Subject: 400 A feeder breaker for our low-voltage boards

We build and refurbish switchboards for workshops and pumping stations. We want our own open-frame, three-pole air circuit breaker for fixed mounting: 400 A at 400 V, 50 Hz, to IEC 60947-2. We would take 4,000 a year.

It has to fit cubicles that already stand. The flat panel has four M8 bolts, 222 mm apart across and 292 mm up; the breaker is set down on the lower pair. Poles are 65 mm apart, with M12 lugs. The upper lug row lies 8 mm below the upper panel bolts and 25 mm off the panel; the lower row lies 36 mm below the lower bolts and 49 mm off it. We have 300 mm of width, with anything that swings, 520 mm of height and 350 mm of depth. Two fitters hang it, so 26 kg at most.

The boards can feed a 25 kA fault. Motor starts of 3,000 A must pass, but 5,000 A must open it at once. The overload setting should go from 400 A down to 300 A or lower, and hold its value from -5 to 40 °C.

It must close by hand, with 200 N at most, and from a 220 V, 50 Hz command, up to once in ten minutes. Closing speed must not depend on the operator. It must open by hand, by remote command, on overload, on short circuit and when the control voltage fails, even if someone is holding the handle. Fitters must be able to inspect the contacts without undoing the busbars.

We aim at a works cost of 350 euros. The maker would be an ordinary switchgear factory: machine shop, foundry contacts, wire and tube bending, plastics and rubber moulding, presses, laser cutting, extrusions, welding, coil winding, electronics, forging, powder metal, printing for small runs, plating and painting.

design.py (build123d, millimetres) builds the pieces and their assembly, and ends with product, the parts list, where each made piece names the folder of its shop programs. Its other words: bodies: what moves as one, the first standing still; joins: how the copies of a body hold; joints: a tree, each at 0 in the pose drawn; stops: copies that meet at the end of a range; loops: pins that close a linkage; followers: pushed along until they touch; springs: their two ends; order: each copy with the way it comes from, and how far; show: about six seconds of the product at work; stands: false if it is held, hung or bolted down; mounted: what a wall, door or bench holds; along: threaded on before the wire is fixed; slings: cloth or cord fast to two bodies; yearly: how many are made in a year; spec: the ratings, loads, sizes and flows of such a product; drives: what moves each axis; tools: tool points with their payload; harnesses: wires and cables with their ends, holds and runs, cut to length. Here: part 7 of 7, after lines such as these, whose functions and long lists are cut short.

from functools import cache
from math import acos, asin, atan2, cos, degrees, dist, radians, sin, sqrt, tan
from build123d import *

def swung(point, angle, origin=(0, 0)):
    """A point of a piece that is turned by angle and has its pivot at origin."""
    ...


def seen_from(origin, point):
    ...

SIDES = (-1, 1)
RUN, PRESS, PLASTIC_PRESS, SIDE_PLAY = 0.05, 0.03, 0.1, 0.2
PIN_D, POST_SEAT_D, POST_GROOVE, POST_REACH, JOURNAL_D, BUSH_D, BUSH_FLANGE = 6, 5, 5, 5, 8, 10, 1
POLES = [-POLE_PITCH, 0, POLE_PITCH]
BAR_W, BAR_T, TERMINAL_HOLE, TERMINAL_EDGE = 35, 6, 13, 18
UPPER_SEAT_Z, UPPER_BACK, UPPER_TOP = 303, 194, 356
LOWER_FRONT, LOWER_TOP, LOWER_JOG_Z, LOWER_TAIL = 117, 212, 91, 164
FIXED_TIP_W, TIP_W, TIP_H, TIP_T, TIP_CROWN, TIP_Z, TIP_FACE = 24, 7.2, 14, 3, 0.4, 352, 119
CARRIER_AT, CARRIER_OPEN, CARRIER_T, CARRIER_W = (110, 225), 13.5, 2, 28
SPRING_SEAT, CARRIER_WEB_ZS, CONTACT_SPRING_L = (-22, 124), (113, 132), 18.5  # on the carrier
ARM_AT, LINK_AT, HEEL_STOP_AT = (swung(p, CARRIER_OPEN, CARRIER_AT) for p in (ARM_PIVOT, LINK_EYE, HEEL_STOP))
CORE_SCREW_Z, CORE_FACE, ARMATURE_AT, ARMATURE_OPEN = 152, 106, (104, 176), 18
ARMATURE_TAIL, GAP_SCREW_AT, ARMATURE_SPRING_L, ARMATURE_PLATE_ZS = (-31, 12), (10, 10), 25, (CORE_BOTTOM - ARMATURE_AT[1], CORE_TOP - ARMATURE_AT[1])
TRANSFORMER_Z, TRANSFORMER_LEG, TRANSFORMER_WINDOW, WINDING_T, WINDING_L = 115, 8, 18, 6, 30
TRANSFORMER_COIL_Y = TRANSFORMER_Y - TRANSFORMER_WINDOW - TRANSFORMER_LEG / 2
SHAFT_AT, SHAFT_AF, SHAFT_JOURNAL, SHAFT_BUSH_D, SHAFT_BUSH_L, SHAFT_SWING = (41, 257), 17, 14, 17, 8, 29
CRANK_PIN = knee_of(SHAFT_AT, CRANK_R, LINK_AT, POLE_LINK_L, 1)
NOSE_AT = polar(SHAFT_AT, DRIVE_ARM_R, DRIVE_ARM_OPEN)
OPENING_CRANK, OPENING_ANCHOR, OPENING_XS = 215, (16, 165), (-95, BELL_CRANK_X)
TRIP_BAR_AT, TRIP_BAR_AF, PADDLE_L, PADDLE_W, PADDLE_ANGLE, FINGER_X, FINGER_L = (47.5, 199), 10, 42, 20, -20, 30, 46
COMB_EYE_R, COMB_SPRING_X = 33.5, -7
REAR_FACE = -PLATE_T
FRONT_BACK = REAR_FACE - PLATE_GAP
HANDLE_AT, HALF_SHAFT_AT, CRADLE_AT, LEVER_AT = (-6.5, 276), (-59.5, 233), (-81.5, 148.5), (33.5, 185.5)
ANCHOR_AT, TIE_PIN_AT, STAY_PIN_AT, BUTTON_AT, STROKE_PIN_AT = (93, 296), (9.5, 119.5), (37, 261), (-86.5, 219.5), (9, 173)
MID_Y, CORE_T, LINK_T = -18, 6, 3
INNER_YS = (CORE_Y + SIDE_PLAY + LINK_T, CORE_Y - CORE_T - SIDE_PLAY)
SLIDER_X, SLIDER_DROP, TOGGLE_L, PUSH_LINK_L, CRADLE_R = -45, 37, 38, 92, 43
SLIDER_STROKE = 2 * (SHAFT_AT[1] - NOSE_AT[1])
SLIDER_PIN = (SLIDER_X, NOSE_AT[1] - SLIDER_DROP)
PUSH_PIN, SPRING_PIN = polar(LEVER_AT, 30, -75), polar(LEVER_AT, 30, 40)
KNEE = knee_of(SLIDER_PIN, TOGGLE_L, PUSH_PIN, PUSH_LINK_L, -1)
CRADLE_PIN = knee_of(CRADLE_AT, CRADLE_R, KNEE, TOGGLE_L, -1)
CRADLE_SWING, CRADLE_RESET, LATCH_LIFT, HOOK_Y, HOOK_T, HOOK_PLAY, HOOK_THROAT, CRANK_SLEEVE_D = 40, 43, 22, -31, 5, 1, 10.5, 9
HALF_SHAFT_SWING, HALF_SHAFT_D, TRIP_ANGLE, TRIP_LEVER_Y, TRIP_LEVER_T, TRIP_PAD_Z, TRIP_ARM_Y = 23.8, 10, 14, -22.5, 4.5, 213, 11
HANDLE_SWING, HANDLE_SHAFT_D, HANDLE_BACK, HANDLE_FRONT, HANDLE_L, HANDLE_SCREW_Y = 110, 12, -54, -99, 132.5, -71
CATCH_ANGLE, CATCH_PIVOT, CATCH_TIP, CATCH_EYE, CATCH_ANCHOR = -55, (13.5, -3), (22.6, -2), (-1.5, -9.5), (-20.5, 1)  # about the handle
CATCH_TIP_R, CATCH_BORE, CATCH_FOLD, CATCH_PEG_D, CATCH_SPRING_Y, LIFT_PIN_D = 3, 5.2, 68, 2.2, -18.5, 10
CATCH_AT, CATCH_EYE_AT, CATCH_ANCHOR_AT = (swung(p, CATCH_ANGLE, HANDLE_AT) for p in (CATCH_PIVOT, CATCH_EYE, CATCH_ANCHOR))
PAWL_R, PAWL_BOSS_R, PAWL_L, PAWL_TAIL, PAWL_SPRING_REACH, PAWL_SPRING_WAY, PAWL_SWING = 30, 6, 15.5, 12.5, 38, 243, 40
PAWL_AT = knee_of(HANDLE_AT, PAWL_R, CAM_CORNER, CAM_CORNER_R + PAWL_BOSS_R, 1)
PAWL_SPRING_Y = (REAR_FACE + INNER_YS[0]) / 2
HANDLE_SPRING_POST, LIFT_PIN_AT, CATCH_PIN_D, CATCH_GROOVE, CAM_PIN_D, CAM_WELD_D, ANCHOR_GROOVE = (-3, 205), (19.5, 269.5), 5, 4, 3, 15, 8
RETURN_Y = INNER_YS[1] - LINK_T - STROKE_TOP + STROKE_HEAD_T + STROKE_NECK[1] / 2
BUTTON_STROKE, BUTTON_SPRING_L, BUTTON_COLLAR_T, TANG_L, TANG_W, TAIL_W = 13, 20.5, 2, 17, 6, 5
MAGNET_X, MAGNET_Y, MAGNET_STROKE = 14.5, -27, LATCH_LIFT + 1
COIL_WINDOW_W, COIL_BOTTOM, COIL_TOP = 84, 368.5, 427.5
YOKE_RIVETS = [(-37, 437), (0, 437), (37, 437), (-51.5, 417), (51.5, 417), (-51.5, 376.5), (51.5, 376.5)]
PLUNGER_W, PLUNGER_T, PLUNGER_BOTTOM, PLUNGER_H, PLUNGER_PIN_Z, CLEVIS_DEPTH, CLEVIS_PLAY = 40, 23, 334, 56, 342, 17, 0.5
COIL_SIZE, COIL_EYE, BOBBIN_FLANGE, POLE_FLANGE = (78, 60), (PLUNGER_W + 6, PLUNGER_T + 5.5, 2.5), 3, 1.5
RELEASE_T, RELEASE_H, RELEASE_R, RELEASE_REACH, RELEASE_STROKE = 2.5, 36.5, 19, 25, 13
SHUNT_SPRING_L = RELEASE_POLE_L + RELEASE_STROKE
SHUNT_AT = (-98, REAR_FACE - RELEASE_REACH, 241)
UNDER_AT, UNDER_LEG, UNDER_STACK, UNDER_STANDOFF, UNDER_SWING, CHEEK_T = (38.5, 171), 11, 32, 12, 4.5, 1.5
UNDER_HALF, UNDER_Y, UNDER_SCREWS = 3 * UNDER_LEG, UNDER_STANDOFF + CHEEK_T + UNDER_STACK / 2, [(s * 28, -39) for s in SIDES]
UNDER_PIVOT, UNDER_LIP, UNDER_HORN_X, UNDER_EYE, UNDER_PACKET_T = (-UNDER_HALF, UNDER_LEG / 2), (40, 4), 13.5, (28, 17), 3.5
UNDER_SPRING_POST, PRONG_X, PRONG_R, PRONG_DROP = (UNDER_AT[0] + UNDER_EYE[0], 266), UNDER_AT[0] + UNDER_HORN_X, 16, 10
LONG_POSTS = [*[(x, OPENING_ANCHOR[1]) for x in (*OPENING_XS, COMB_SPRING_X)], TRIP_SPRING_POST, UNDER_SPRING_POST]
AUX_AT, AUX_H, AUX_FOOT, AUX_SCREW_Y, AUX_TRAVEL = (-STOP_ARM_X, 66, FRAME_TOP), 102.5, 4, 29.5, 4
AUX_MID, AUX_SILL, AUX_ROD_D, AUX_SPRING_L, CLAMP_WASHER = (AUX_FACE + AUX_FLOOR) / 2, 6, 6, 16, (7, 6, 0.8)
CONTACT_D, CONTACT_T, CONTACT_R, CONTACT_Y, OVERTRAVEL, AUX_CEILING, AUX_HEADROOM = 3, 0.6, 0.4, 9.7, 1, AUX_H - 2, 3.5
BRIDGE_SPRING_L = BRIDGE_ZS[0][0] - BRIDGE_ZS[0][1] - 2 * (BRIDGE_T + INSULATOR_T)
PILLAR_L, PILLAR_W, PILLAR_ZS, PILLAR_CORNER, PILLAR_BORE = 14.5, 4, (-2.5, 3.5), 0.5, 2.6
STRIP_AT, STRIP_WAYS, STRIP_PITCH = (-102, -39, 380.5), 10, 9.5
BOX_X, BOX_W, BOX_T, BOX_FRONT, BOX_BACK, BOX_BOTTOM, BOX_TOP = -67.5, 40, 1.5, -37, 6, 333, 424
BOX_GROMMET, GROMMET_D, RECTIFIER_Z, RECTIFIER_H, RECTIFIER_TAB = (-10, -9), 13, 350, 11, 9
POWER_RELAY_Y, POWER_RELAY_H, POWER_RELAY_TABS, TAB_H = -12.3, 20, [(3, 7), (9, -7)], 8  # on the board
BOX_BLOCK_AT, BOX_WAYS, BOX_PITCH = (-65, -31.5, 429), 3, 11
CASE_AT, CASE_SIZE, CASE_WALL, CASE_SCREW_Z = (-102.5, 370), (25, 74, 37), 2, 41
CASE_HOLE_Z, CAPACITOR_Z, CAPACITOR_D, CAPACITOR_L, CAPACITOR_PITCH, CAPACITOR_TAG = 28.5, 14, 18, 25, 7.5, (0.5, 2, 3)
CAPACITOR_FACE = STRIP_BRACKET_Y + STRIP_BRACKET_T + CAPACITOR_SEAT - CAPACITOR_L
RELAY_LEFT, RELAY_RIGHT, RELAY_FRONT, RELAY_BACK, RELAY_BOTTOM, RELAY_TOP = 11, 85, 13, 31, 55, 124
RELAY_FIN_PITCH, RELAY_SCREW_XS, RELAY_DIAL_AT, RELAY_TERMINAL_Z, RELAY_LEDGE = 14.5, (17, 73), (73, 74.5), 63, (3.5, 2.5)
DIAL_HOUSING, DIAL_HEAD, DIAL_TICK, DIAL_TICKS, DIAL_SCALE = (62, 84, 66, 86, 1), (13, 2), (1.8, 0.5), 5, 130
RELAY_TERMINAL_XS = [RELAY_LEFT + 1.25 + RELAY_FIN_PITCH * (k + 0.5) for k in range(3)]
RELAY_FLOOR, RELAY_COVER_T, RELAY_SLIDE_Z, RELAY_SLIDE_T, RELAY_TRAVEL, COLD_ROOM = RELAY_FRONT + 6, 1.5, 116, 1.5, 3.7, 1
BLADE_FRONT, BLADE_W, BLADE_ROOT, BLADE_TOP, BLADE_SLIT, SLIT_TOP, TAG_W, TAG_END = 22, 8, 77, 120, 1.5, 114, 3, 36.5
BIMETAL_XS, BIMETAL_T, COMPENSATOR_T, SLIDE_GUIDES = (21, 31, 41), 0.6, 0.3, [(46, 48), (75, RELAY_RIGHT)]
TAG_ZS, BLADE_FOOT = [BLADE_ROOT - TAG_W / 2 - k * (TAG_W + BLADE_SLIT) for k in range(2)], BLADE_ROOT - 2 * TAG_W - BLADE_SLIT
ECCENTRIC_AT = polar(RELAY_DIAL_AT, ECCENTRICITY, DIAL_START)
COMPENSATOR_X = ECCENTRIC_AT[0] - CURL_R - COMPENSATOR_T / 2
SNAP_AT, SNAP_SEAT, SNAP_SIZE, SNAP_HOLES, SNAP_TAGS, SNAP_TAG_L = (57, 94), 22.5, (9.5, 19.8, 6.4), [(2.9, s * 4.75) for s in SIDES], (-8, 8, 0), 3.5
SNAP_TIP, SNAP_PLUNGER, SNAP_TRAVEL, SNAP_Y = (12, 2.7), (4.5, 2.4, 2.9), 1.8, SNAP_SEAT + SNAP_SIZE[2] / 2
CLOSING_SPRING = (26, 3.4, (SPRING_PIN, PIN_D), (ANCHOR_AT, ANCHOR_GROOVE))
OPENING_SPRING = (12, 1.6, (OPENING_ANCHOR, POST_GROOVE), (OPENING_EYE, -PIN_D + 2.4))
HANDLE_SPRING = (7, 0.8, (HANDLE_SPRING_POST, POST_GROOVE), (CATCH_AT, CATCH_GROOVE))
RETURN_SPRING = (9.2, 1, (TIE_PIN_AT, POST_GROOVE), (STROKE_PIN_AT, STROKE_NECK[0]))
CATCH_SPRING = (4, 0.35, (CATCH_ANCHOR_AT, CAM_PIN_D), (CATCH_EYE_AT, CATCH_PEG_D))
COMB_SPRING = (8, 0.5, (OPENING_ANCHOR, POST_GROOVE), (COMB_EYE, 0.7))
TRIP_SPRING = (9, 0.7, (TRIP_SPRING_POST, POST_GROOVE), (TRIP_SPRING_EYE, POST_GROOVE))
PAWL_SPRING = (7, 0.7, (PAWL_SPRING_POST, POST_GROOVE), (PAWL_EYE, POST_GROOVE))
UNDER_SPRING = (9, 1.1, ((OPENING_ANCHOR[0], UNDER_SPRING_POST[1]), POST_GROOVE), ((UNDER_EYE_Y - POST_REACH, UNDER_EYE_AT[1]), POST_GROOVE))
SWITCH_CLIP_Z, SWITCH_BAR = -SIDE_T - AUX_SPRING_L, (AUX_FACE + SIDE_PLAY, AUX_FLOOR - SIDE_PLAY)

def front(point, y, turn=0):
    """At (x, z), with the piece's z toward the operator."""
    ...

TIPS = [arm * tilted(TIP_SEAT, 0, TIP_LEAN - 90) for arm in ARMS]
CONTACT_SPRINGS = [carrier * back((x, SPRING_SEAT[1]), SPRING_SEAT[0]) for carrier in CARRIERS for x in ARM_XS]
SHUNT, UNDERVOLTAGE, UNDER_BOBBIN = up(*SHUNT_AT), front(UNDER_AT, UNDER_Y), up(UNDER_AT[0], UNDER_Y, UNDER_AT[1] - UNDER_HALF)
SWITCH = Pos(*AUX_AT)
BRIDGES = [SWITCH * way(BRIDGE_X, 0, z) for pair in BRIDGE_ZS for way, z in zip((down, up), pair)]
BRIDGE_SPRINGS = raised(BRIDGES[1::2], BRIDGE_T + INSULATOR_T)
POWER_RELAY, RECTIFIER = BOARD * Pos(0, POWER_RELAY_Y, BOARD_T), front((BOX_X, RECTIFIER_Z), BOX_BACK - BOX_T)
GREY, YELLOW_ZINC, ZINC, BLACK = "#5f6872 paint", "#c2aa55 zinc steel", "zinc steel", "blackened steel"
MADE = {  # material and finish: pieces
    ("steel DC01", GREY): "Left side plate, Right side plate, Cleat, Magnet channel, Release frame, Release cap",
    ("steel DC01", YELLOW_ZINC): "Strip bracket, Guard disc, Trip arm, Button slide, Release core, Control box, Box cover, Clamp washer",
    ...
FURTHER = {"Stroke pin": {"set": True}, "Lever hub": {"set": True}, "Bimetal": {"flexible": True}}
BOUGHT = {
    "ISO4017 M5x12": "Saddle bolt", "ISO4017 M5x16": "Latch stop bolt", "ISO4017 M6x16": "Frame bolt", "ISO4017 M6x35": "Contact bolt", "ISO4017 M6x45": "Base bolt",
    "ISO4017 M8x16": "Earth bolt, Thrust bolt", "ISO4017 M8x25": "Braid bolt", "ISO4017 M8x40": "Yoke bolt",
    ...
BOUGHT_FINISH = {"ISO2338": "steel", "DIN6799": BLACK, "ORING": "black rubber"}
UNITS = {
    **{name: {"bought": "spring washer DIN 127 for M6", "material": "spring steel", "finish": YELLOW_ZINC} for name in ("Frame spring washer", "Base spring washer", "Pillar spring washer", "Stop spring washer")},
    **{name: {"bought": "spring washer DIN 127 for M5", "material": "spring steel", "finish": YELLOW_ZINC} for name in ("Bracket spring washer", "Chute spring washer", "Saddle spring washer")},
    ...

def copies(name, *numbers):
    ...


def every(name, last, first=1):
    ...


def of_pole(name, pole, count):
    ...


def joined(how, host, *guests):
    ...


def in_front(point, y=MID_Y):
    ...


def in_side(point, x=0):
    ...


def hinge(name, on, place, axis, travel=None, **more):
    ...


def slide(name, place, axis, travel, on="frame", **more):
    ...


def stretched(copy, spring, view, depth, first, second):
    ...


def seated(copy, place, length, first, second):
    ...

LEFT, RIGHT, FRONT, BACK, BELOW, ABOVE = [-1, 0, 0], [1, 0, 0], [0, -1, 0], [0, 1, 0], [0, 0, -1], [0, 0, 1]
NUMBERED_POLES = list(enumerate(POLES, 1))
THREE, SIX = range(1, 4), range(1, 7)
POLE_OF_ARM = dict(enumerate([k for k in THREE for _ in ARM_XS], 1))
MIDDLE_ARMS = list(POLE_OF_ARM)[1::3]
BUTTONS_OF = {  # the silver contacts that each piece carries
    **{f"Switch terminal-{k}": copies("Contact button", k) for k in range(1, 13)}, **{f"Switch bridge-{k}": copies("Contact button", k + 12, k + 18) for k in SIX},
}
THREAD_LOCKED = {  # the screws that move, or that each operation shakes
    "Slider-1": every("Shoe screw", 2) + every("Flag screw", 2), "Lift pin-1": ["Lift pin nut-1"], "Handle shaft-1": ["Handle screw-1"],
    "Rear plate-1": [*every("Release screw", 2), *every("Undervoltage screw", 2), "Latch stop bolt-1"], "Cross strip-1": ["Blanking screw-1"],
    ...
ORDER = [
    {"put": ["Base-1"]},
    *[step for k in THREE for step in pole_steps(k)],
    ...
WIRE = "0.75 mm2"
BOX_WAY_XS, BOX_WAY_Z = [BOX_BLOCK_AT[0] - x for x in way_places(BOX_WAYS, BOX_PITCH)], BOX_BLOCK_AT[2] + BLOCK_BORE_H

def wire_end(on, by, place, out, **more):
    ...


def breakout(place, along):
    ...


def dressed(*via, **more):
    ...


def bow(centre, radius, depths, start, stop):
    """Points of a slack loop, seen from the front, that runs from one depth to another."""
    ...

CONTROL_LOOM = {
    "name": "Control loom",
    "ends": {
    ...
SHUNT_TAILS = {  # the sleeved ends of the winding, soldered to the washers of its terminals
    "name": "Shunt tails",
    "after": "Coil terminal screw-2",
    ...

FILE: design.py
SNAP_LEADS = {
    "name": "Snap switch leads",
    "after": "Snap switch screw-2",
    "ends": {**{f"tag{k}": wire_end("Snap switch-1", "solder", (SNAP_AT[0] - SNAP_TAG_L, SNAP_Y, SNAP_AT[1] + z), LEFT) for k, z in enumerate(SNAP_TAGS, 1)},
             **{f"insert{k}": wire_end(f"Relay insert-{k}", "solder", (x, RELAY_FLOOR, RELAY_TERMINAL_Z), BACK) for k, x in enumerate(RELAY_TERMINAL_XS, 1)}},
    "runs": [dressed("tag1", 59, [49.5, 25.7, 80], [50.5, 28, 68], [44, 29, 64.5], [27, 27, 65], "insert1"),
             dressed("tag2", 69, [49.5, 23.5, 96], [50.5, 21.5, 80], [53, 21.5, 66], [49, 22.5, 59], [40, 25.5, 59.5], "insert2"),
             dressed("tag3", 44, [49.5, 28, 88], [52.5, 28.5, 76], [52, 26, 66], "insert3")],
    "wires": [[f"OVERLOAD_{net}", f"tag{k}.1", f"insert{k}.1", "AWG24 black", 0.1] for k, net in enumerate(("BREAK", "COMMON", "MAKE"), 1)],
}
GROMMET_X, GROMMET_Y, CASE_HOLE = BOX_X + BOX_GROMMET[0], BOX_GROMMET[1], CASE_AT[1] + CASE_HOLE_Z


def capacitor_tag(number, side, out):
    _, width, length = CAPACITOR_TAG
    return wire_end(f"Capacitor-{number}", "solder", (CASE_AT[0] + side * CAPACITOR_PITCH / 2, CAPACITOR_FACE - length / 2, CASE_AT[1] + SIDES[number - 1] * CAPACITOR_Z + out[2] * width / 2), out)


def relay_tab(number, out):
    return wire_end("Power relay-1", "solder", (POWER_RELAY * Pos(*POWER_RELAY_TABS[number], POWER_RELAY_H + TAB_H - 3) * Pos(0, 3.15 * out[2], 0)).position, out)


def rectifier_tab(u, v):
    return wire_end("Rectifier-1", "solder", (RECTIFIER * Pos(u * RECTIFIER_TAB, v * RECTIFIER_TAB, RECTIFIER_H + TAB_H)).position, FRONT)


BOX_LEADS = {
    "name": "Box leads",
    "after": "Grommet-1",
    "ends": {
        "board": {"board": "Control board-1", "ref": "J1", "out": FRONT, "fitted_in_place": True},
        "relay": relay_tab(0, ABOVE), "neutral": rectifier_tab(-1, -1), "positive": rectifier_tab(-1, 1), "negative": rectifier_tab(1, -1),
        **{f"box{k}": wire_end(f"Terminal insert-{STRIP_WAYS + k}", "screw", (x, BOX_BLOCK_AT[1] + PILLAR_L / 2, BOX_WAY_Z), BACK) for k, x in enumerate(BOX_WAY_XS, 1)},
        "plus": capacitor_tag(2, -1, ABOVE), "minus": capacitor_tag(1, 1, ABOVE),
        "coil": wire_end("Magnet coil-1", "solder", (MAGNET_X - 15, MAGNET_Y + COIL_SIZE[1] / 2, COIL_TOP - 12), BACK, row=RIGHT, pitch=4),
    },
    "holds": {"grommet": breakout((GROMMET_X, GROMMET_Y, BOX_TOP + 5), ABOVE), "upper": breakout((GROMMET_X - 1, -15, 410), [0, 1, 1.5]), "lower": breakout((GROMMET_X - 1, -30, 366), ABOVE)},
    "runs": [
        dressed("upper", 21, [GROMMET_X, -9.5, 419], "grommet"), dressed("upper", 54, [-76, -21, 401], [-66, -25, 401], [-61, -24, 410], [-66, -17, 417], "board"),
        dressed("upper", 32, [-77, -26, 401], [-69, -31, 399], "relay"),
        dressed("upper", 49, [GROMMET_X - 3, -28, 396], "lower"), dressed("lower", 32, "neutral"), dressed("lower", 17, "positive"), dressed("lower", 38, "negative"),
        dressed("grommet", 56, [-90, -4, 434], [-90, 2, 443], [-79, 0, 445], [-76, -10, 438], "box3"),
        dressed("grommet", 56, [-84, -8, 437], [-83, -4, 446], [-72, -2, 445], [-65, -10, 438], "box2"),
        dressed("grommet", 59, [-78, -4, 437], [-71, 4, 438], [-60, 3, 437], [-54, -6, 437], "box1"),
        dressed("grommet", 160, *bow((-98, 439.5), 17.5, (-9, 0), 0, 240), [-99, 7, 417], [-104, 7, CASE_HOLE + 2], [-104, -4, CASE_HOLE], [-105.5, -23, CASE_HOLE], "plus"),
        dressed("grommet", 170, *bow((-90, 443), 8, (-5, 1), 0, 200), [-91, 9, 426], [-98, 11, CASE_HOLE + 5], [-101, -2, CASE_HOLE], [-98, -24, CASE_HOLE], [-95, -31.5, 388], [-95, -31.5, 376], "minus"),
        dressed("grommet", 93, [-72, -2, 433], [-50, 8, 429], [-14, 16, 418], "coil"),
    ],
    "wires": [[net, start, finish, f"{WIRE} {colour}", amps] for net, start, finish, colour, amps in (
        ("BUTTON", "board.1", "box1.1", "yellow", 0.1), ("STORE_PLUS", "board.2", "plus.1", "green", 0.1), ("STORE_MINUS", "board.3", "minus.1", "green", 0.1),
        ("CLOSE_N", "board.4", "neutral.1", "red", 0.1), ("CLOSE_N", "neutral.1", "box3.1", "red", 1.1), ("CLOSE", "relay.1", "box2.1", "white", 1.1),
        ("COIL_PLUS", "positive.1", "coil.1", "black", 1.1), ("COIL_MINUS", "negative.1", "coil.2", "black", 1.1))],
}
RELAY_LINK = {
    "name": "Relay link",
    "after": "Rectifier screw-1",
    "ends": {"relay": relay_tab(1, BELOW), "rectifier": rectifier_tab(1, 1)},
    "runs": [dressed("relay", 20, "rectifier")],
    "wires": [["SWITCHED", "relay.1", "rectifier.1", f"{WIRE} yellow", 1.1]],
}
CAPACITOR_LINK = {
    "name": "Capacitor link",
    "after": "Capacitor-2",
    "ends": {"upper": capacitor_tag(2, 1, BELOW), "lower": capacitor_tag(1, -1, ABOVE)},
    "runs": [dressed("upper", 30, "lower")],
    "wires": [["STORE_MIDDLE", "upper.1", "lower.1", f"{WIRE} green", 0.1]],
}


def transformer_leads(k, x, length):
    """A pair from a transformer's coil to the tags of its bimetal."""
    blade = BIMETAL_XS[k - 1]
    return {"name": f"Transformer leads {k}",
            "ends": {"coil": wire_end(f"Transformer coil-{k}", "lead", (x, TRANSFORMER_COIL_Y - TRANSFORMER_LEG / 2 - WINDING_T, TRANSFORMER_Z - 4), FRONT, row=RIGHT, pitch=3),
                     **{f"tag{pin}": wire_end(f"Bimetal-{k}", "weld", (blade, TAG_END, z), BACK) for pin, z in enumerate(TAG_ZS, 1)}},
            "holds": {"fork": breakout((blade, TAG_END + 20, sum(TAG_ZS) / 2), FRONT)},
            "runs": [dressed("coil", length, [x, 76, 96], [blade, 72, 79], "fork", cover="twisted"), dressed("fork", 20, "tag1"), dressed("fork", 20, "tag2")],
            "wires": [[f"CT{k}_{pin}", f"coil.{pin}", f"tag{pin}.1", f"{WIRE} silicone black", 5] for pin in (1, 2)]}


UNLATCHED = {"half shaft": HALF_SHAFT_SWING}  # the hook and the trip bar's finger both turn the half-shaft aside
DIAL_SET = {"overload dial": 0}


def lifted(handle):
    """How far the catch holds the pull bar up at this angle of the handle."""
    x, z = seen_from(LIFT_PIN_AT, swung(CATCH_TIP, CATCH_ANGLE + handle, HANDLE_AT))
    return min(round(z + sqrt((LIFT_PIN_D / 2 + CATCH_TIP_R + 2 * RUN) ** 2 - x**2), 1), MAGNET_STROKE)


def stage(seconds, joints):
    return {"move": joints, "seconds": seconds, "steady": True}


def charged(lift):
    """The contacts stay open while the hook cams the half-shaft aside and passes it."""
    return {"plunger": lift, "main shaft": 0, "half shaft": TRIP_ANGLE if LATCH_LIFT - 4 < lift <= LATCH_LIFT + 0.5 else 0}


def by_hand(handle):
    return {"handle": handle, "pawl": max(-PAWL_SWING, 1.2 * (PICK_UP - 2 - handle)), **charged(lifted(handle))}


PICK_UP, HANDLE_RETURN = 29, ((85, 0, 0), (62, 7, 36), (50, 31, PAWL_SWING), (35, 53, PAWL_SWING), (20, 62, PAWL_SWING), (8, 64, PAWL_SWING), (7, 64, 0), (0, 64, 0))
CLOSED, TRIPPED = {"plunger": 0, "cradle": CRADLE_SWING}, {"plunger": 0, "cradle": 0}
BY_MAGNET = [stage(0.25, charged(LATCH_LIFT - 3)), stage(0.05, charged(LATCH_LIFT + 0.5)), stage(0.05, charged(MAGNET_STROKE)), stage(0.3, CLOSED)]
SHOW = [
    stage(0.3, {"handle": PICK_UP - 2}), stage(0.03, {"handle": PICK_UP, "pawl": -3}), *[stage(0.06, by_hand(a)) for a in range(32, 93, 5)],  # charged by hand
    stage(0.1, {"handle": HANDLE_SWING}), stage(0.3, {**CLOSED, "pawl": 0}),
    *[stage(0.12, dict(zip(("handle", "catch", "pawl"), angles))) for angles in HANDLE_RETURN],
    stage(0.4, {"button": BUTTON_STROKE}), stage(0.3, TRIPPED), stage(0.3, {"button": 0}),  # opened by the button
    *BY_MAGNET, stage(0.3, {"thermal relay": RELAY_TRAVEL, **DIAL_SET}),  # an overload feeds the shunt release
    stage(0.2, {"shunt release": RELEASE_STROKE}), stage(0.3, TRIPPED), stage(0.2, {"shunt release": 0, "thermal relay": 0, **DIAL_SET}),
    *BY_MAGNET, stage(0.2, {"undervoltage release": UNDER_SWING, **UNLATCHED}), stage(0.3, {**TRIPPED, **UNLATCHED}),  # the voltage fails
    *[stage(0.3, {**charged(lift), **UNLATCHED}) for lift in (MAGNET_STROKE, 0)], stage(0.2, {"undervoltage release": 0, "half shaft": 0}),  # and nothing closes until it is back
    stage(0.3, {**{f"armature {k}": ARMATURE_OPEN for k in THREE}, **UNLATCHED}), stage(0.3, {**{f"armature {k}": 0 for k in THREE}, "half shaft": 0}),  # the short-circuit releases
]

product = {
    "name": "Open-frame air circuit breaker, three poles, 400 A",
    "yearly": 4000,
    "pieces": {
        **{name: {"folder": name.lower().replace(" ", "_"), "material": material, "finish": finish, **FURTHER.get(name, {})}
           for (material, finish), names in MADE.items() for name in names.split(", ")},
        **{name: {"bought": standard, "finish": BOUGHT_FINISH.get(standard.split()[0], YELLOW_ZINC)} for standard, names in BOUGHT.items() for name in names.split(", ")},
        **UNITS,
    },
    "bodies": {
        "frame": ["Base-1"],
        "handle": ["Handle-1", "Handle insert-1", "Handle screw-1", "Handle shaft-1", *every("Handle cam", 2), "Catch pin-1", "Cam pin-1", "Catch spring-1"],
        "catch": ["Closing catch-1"],
        "pawl": ["Handle pawl-1", "Short post-4"],
        "plunger": ["Magnet plunger-1", "Plunger pin-1", "Pull bar-1", "Lift pin-1", "Lift pin nut-1"],
        "charging lever": ["Lever hub-1", *every("Lever plate", 2), "Stroke pin-1", *copies("Short pin", 2, 3), *copies("Short pin clip", 2, 3)],
        "push link": ["Push link-1"],
        "upper links": [*copies("Toggle link", 1, 2), "Short pin-1", "Short pin clip-1"],
        "lower links": [*copies("Toggle link", 3, 4), *copies("Long pin", 4, 5), *copies("Long pin clip", 4, 5)],
        "cradle": ["Cradle shaft-1", "Cradle crank-1", "Crank sleeve-1", "Latch hook-1"],
        "slider": ["Slider-1", "Slider shoe-1", *every("Shoe screw", 2), "Flag-1", *every("Flag screw", 2)],
        "main shaft": ["Main shaft-1", *every("Pole crank", 6), "Drive arm-1", "Stop arm-1", *every("Bell crank", 2), *every("Long pin", 3), *every("Long pin clip", 3)],
        **{f"pole link {k}": [f"Pole link-{k}"] for k in THREE},
        **{f"carrier {k}": [f"Carrier-{k}", *of_pole("Carrier pin", k, 3), *of_pole("Carrier clip", k, 3), *of_pole("Contact spring", k, 3)] for k in THREE},
        **{f"contact arms {k}": [*of_pole("Contact arm", k, 3), *of_pole("Contact tip", k, 3)] for k in THREE},
        **{f"armature {k}": [f"Armature-{k}", f"Residual shim-{k}", f"Gap screw-{k}", f"Setting screw-{k}"] for k in THREE},
        "trip bar": ["Trip bar-1", "Trip comb-1", "Trip finger-1"],
        "half shaft": ["Half shaft-1", "Trip lever-1", "Trip lever clip-1", "Trip arm-1", "Trip arm clip-1", "Short post-2"],
        "button": ["Button-1", "Button slide-1"],
        "shunt release": ["Shunt plunger-1", "Plunger clip-1"],
        "undervoltage release": ["Undervoltage armature-1", "Short post-5"],
        "thermal relay": ["Relay slide-1"],
        "overload dial": ["Relay dial-1", "Dial clip-1"],
        "compensator": ["Compensator-1", "Trim nut-1", "Trim screw-1"],
        "snap switch": ["Snap switch plunger-1"],
        "auxiliary switch": ["Switch slider-1", "Switch clip-1"],
        **{f"bridge {k}": [f"Switch bridge-{k}", f"Bridge insulator-{k}", *BUTTONS_OF[f"Switch bridge-{k}"]] for k in SIX},
    },
    "joins": [
        *joined("weld", "Main shaft-1", *every("Pole crank", 6), "Drive arm-1", "Stop arm-1", *every("Bell crank", 2)),
        *joined("weld", "Left side plate-1", *every("Frame nut", 5), "Buffer pin-1"),
        *joined("weld", "Right side plate-1", *every("Frame nut", 11, 6), "Buffer pin-2"),
        *joined("weld", "Handle shaft-1", *every("Handle cam", 2)),
        *joined("weld", "Magnet saddle-1", "Magnet channel-1"),  # spot welds
        *[[f"Contact tip-{n}", f"Contact arm-{n}", "solder"] for n in POLE_OF_ARM],  # silver braze
        *[[f"Braid-{k}", f"Contact arm-{n}", "weld"] for n, k in POLE_OF_ARM.items()],
        *[join for k in THREE for join in (
            *joined("solder", f"Fixed contact-{k}", f"Fixed tip-{k}", f"Arc runner-{k}"),  # silver braze
            *joined("glue", f"Armature-{k}", f"Residual shim-{k}"),
            *joined("glue", f"Armature-{k}", f"Gap screw-{k}", f"Setting screw-{k}"),  # sealed with lacquer once the gap and the pick-up current are set
            *joined("glue", f"Transformer sleeve-{k}", f"Lower bar-{k}", f"Transformer core-{k}"),  # varnish
            *joined("glue", f"Transformer core-{k}", f"Transformer coil-{k}"))],
        *joined("glue", "Base-1", *every("Barrier", 4)),
        *joined("press", "Left side plate-1", "Shaft bush-1", "Small bush-1"),
        *joined("press", "Right side plate-1", "Shaft bush-2", "Small bush-2"),
        *[[f"Buffer-{k}", f"Buffer pin-{k}", "press"] for k in (1, 2)],
        *joined("overmould", "Trip comb-1", "Trip bar-1", "Trip finger-1"),
        *joined("press", "Rear plate-1", "Stay pin-1", *every("Small bush", 5, 3), *copies("Short post", 1, 3), *every("Long post", len(LONG_POSTS))),
        *joined("press", "Handle pawl-1", "Short post-4"),
        *joined("press", "Front plate-1", *every("Small bush", 8, 6), "Handle bush-1"),
        *joined("glue", "Front plate-1", "Rating label-1", "Warning label-1", "Type label-1"),
        *joined("glue", "Control box-1", "Box label-1"),
        *joined("solder", "Control board-1", "Power relay-1"),
        *[["Lever hub-1", plate, "stake"] for plate in every("Lever plate", 2)],
        *joined("stake", "Lever plate-2", "Stroke pin-1"),
        *joined("stake", "Yoke-1", *every("Yoke rivet", len(YOKE_RIVETS))),
        *joined("press", "Cradle shaft-1", "Cradle crank-1", "Latch hook-1"),
        *joined("press", "Cradle crank-1", "Crank sleeve-1"),
        *joined("press", "Trip arm-1", "Half shaft-1", "Short post-2"),
        *joined("press", "Undervoltage armature-1", "Short post-5"),
        *joined("press", "Handle cam-1", "Catch pin-1", "Cam pin-1"),
        *joined("overmould", "Handle insert-1", "Handle-1"),
        *joined("glue", "Button slide-1", "Button-1"),
        *joined("press", "Magnet plunger-1", "Plunger pin-1"),
        *joined("glue", "Magnet channel-1", "Plunger pad-1"),
        *[[f"Bridge insulator-{k}", f"Switch bridge-{k}", "press"] for k in SIX],
        *[join for host, buttons in BUTTONS_OF.items() for join in joined("solder", host, *buttons)],  # silver braze
        *joined("overmould", "Release bobbin-1", *every("Bobbin insert", 2)),
        *joined("glue", "Release bobbin-1", "Shunt coil-1", "Shunt pole-1", "Release frame-1"),  # varnish
        *joined("glue", "Undervoltage bobbin-1", "Undervoltage coil-1", "Undervoltage core-1"),
        *joined("glue", "Undervoltage core-1", "Shading ring-1"),
        *joined("glue", "Magnet bobbin-1", "Magnet coil-1", "Yoke-1"),
        *joined("glue", "Capacitor case-1", *every("Capacitor", 2)),
        *[join for host, screws in THREAD_LOCKED.items() for join in joined("glue", host, *screws)],  # medium thread lock
        *joined("overmould", "Relay case-1", *every("Relay insert", 5)),
        *joined("glue", "Relay case-1", *every("Bimetal", 3)),  # heat-proof cement, while a gauge holds their tips
        *joined("weld", "Compensator-1", "Trim nut-1"),  # projection weld
        *joined("glue", "Trim nut-1", "Trim screw-1"),  # sealed with lacquer once the relay is trimmed
    ],
    "joints": [
        hinge("handle", "frame", in_front(HANDLE_AT), FRONT, [0, HANDLE_SWING], after={**UNLATCHED, "cradle": CRADLE_RESET, "plunger": MAGNET_STROKE, "pawl": -PAWL_SWING}),
        hinge("catch", "handle", in_front(CATCH_AT), FRONT, [0, CATCH_FOLD]),
        hinge("pawl", "frame", in_front(PAWL_AT, INNER_YS[0] - LINK_T / 2), FRONT, [-PAWL_SWING, PAWL_SWING]),
        slide("plunger", [MAGNET_X, MAGNET_Y, PLUNGER_BOTTOM + PLUNGER_H], ABOVE, MAGNET_STROKE, after={**UNLATCHED, "cradle": CRADLE_RESET}),
        hinge("cradle", "frame", in_front(CRADLE_AT), FRONT, [0, CRADLE_RESET], after=UNLATCHED),
        hinge("charging lever", "frame", in_front(LEVER_AT), BACK),
        hinge("push link", "charging lever", in_front(PUSH_PIN), FRONT),
        hinge("lower links", "cradle", in_front(CRADLE_PIN), FRONT),
        slide("slider", in_front(SLIDER_PIN), ABOVE, SLIDER_STROKE + 1.5, after=UNLATCHED),
        hinge("upper links", "slider", in_front(SLIDER_PIN), FRONT),
        hinge("main shaft", "frame", in_side(SHAFT_AT), LEFT, [0, SHAFT_SWING + 1.4], after=UNLATCHED),
        *[hinge(f"pole link {k}", "main shaft", in_side(CRANK_PIN, x), LEFT) for k, x in NUMBERED_POLES],
        *[hinge(f"carrier {k}", "frame", in_side(CARRIER_AT, x), LEFT) for k, x in NUMBERED_POLES],
        *[hinge(f"contact arms {k}", f"carrier {k}", in_side(ARM_AT, x), RIGHT, [0, 11.5]) for k, x in NUMBERED_POLES],
        *[hinge(f"armature {k}", "frame", in_side(ARMATURE_AT, x), RIGHT, [0, ARMATURE_OPEN], after=UNLATCHED) for k, x in NUMBERED_POLES],
        hinge("trip bar", "frame", in_side(TRIP_BAR_AT), LEFT, [0, 16], after=UNLATCHED),
        hinge("half shaft", "frame", in_front(HALF_SHAFT_AT), FRONT, [0, HALF_SHAFT_SWING]),
        slide("button", in_front(BUTTON_AT, FRONT_BACK), BACK, BUTTON_STROKE),
        slide("shunt release", list(SHUNT_AT), BELOW, RELEASE_STROKE),
        hinge("undervoltage release", "frame", in_front(swung(UNDER_PIVOT, 0, UNDER_AT), UNDER_Y), FRONT, [0, UNDER_SWING], after=UNLATCHED),
        slide("auxiliary switch", list(AUX_AT), BELOW, AUX_TRAVEL),
        *[slide(f"bridge {k}", list(place.position), ABOVE, OVERTRAVEL, on="auxiliary switch") for k, place in zip(SIX, BRIDGES)],
        slide("thermal relay", [SLIDE_GUIDES[0][1], SNAP_Y, RELAY_SLIDE_Z], LEFT, RELAY_TRAVEL, holds_by="load", after=DIAL_SET),
        hinge("overload dial", "frame", in_front(RELAY_DIAL_AT, RELAY_FRONT), FRONT, [0, DIAL_SCALE], holds_by=["Dial ring-1", "Relay dial-1"], after={"thermal relay": 0}),
        hinge("compensator", "overload dial", in_front(ECCENTRIC_AT, SNAP_Y), FRONT),
        slide("snap switch", in_front(swung(SNAP_TIP, 0, SNAP_AT), SNAP_Y), LEFT, SNAP_TRAVEL),
    ],
    "loops": [
        {"between": ["plunger", "charging lever"], "at": in_front(STROKE_PIN_AT, MAGNET_Y), "axis": BACK, "type": "slot", "along": RIGHT},
        {"between": ["push link", "lower links"], "at": in_front(KNEE), "axis": BACK},
        {"between": ["upper links", "lower links"], "at": in_front(KNEE), "axis": BACK},
        {"between": ["slider", "main shaft"], "at": in_side(NOSE_AT, SLIDER_X), "axis": RIGHT, "type": "slot", "along": BACK},
        {"between": ["compensator", "thermal relay"], "at": [COMPENSATOR_X, SNAP_Y, RELAY_SLIDE_Z + RELAY_SLIDE_T / 2], "axis": BACK, "type": "slot", "along": ABOVE},
        *[{"between": [f"pole link {k}", f"carrier {k}"], "at": in_side(LINK_AT, x), "axis": RIGHT} for k, x in NUMBERED_POLES],
    ],
    "followers": [
        *[{"joint": f"contact arms {k}", "between": [f"Contact tip-{n}", f"Fixed tip-{k}"], "toward": -1} for k, n in zip(THREE, MIDDLE_ARMS)],
        {"joint": "catch", "between": ["Closing catch-1", "Slider-1"], "toward": -1},
        {"joint": "trip bar", "between": ["Trip comb-1", *every("Armature", 3), "Undervoltage armature-1"], "toward": -1},
        {"joint": "half shaft", "between": ["Trip lever-1", "Button slide-1", "Shunt plunger-1"], "toward": -1},
        {"joint": "auxiliary switch", "between": ["Switch slider-1", "Stop arm-1"], "toward": 1},
        *[{"joint": f"bridge {k}", "between": [BUTTONS_OF[f"Switch bridge-{k}"][0], *BUTTONS_OF[f"Switch terminal-{k}"]], "toward": 1 if k % 2 else -1} for k in SIX],
        {"joint": "snap switch", "between": ["Snap switch plunger-1", "Trim screw-1"], "toward": -1},
    ],
    "stops": [
        {"joint": "handle", "at": 0, "between": ["Handle cam-1", "Cam stop-1"]},
        {"joint": "handle", "at": HANDLE_SWING, "between": ["Handle cam-1", "Handle pawl-1"]},
        {"joint": "plunger", "at": 0, "between": ["Magnet plunger-1", "Plunger pad-1"]},
        {"joint": "plunger", "at": MAGNET_STROKE, "between": ["Magnet plunger-1", "Pole piece-1"]},
        {"joint": "main shaft", "at": 0, "between": ["Stop arm-1", "Buffer-1"]},
        {"joint": "half shaft", "at": 0, "between": ["Trip arm-1", "Latch stop-1"]},
        {"joint": "half shaft", "at": HALF_SHAFT_SWING, "between": ["Trip arm-1", "Pawl post-1"]},
        {"joint": "button", "at": 0, "between": ["Button-1", "Front plate-1"]},
        {"joint": "button", "at": BUTTON_STROKE, "between": ["Button slide-1", "Rear plate-1"]},
        {"joint": "shunt release", "at": 0, "between": ["Plunger clip-1", "Release frame-1"]},
        {"joint": "shunt release", "at": RELEASE_STROKE, "between": ["Shunt plunger-1", "Shunt pole-1"]},
        {"joint": "undervoltage release", "at": 0, "between": ["Undervoltage armature-1", "Undervoltage core-1"]},
        {"joint": "undervoltage release", "at": UNDER_SWING, "between": ["Undervoltage armature-1", "Armature pin-5"]},
        *[{"joint": "overload dial", "at": end, "between": ["Relay dial-1", "Relay case-1"]} for end in (0, DIAL_SCALE)],
        *[{"joint": f"armature {k}", "at": 0, "between": [f"Gap screw-{k}", f"Lower bar-{k}"]} for k in THREE],
        *[{"joint": f"armature {k}", "at": ARMATURE_OPEN, "between": [f"Residual shim-{k}", f"Release core-{k}"]} for k in THREE],
    ],
    "slings": [[f"Braid-{k}", "frame", f"contact arms {k}"] for k in THREE],

    "springs": [
        stretched("Closing spring-1", CLOSING_SPRING, in_front, MID_Y, "charging lever", "frame"),
        *[stretched(f"Opening spring-{k}", OPENING_SPRING, in_side, x, "frame", "main shaft") for k, x in enumerate(OPENING_XS, 1)],
        stretched("Comb spring-1", COMB_SPRING, in_side, COMB_SPRING_X, "frame", "trip bar"),
        stretched("Handle spring-1", HANDLE_SPRING, in_front, REAR_FACE - POST_REACH, "frame", "handle"),
        stretched("Return spring-1", RETURN_SPRING, in_front, RETURN_Y, "frame", "charging lever"),
        stretched("Catch spring-1", CATCH_SPRING, in_front, CATCH_SPRING_Y, "handle", "catch"),
        stretched("Pawl spring-1", PAWL_SPRING, in_front, PAWL_SPRING_Y, "frame", "pawl"),
        stretched("Trip spring-1", TRIP_SPRING, in_front, TRIP_ARM_Y + POST_REACH, "frame", "half shaft"),
        *[seated(f"Contact spring-{n}", CONTACT_SPRINGS[n - 1], CONTACT_SPRING_L, f"carrier {k}", f"contact arms {k}") for n, k in POLE_OF_ARM.items()],
        *[seated(f"Armature spring-{k}", front((x, CORE_SCREW_Z), LOWER_FRONT), ARMATURE_SPRING_L, "frame", f"armature {k}") for k, x in NUMBERED_POLES],
        seated("Button spring-1", front(BUTTON_AT, REAR_FACE), BUTTON_SPRING_L, "frame", "button"),
        seated("Shunt spring-1", SHUNT * Pos(0, 0, RELEASE_T), SHUNT_SPRING_L, "frame", "shunt release"),
        stretched("Undervoltage spring-1", UNDER_SPRING, in_side, UNDER_SPRING_POST[0], "frame", "undervoltage release"),
        seated("Switch spring-1", SWITCH * Pos(0, 0, SWITCH_CLIP_Z), AUX_SPRING_L, "auxiliary switch", "frame"),
        *[seated(f"Bridge spring-{k}", place, BRIDGE_SPRING_L, f"bridge {2 * k}", f"bridge {2 * k - 1}") for k, place in enumerate(BRIDGE_SPRINGS, 1)],
    ],
    "drives": [
        {"joint": "plunger", "by": ["Magnet coil-1", "Magnet plunger-1"], "rated": 950, "peak": 1400, "speed": 400},
        {"joint": "shunt release", "by": ["Shunt coil-1", "Shunt plunger-1"], "rated": 19, "peak": 60, "speed": 600},  # open at 154 V, and shut at 220 V
        {"joint": "undervoltage release", "by": ["Undervoltage coil-1", "Undervoltage armature-1"], "rated": 3.5, "peak": 10, "speed": 300},  # open and shut, at 220 V
    ],
    "harnesses": [CONTROL_LOOM, BOX_LEADS, RELAY_LINK, CAPACITOR_LINK, SHUNT_TAILS, SNAP_LEADS, *map(transformer_leads, THREE, POLES, (123, 76, 67))],
    "order": ORDER,
    "show": SHOW,
    "stands": False,
    "mounted": every("Upright", 2),
    "tools": [{"on": f"Contact tip-{n}", "at": list((TIPS[n - 1] * Pos(0, 0, TIP_T)).position), "payload_kg": 0} for n in MIDDLE_ARMS],  # a pole's three tips press with 110 N together
    "spec": {
        "grams": 23000,
        "size": [245, 311, 470], "volts": 400, "amps": 400, "hz": 50, "ka": 30, "bil_kv": 8, "watts_lost": 60, "cooling": "AN", "ip": "IP00",
        "mates": [*[[f"Upper bar-{k}", "lug M12", [x, UPPER_BACK - BAR_T, UPPER_TOP - TERMINAL_EDGE], FRONT] for k, x in NUMBERED_POLES],
                  *[[f"Lower bar-{k}", "lug M12", [x, LOWER_TAIL, TERMINAL_EDGE], FRONT] for k, x in NUMBERED_POLES]],
        "work": [{"drive": "button", "by": "finger", "out": "half shaft", "travel": 16, "newtons": 200},
                 {"drive": "shunt release", "by": "motor", "out": "half shaft", "travel": 16, "newtons": 200, "rated": 19}],
        "hot": {bimetal: 150 for bimetal in every("Bimetal", 3)},  # at the point of tripping
        "loads": [{"joint": "handle", "newtons": 250}, {"joint": "button", "newtons": 50}],
    },
}
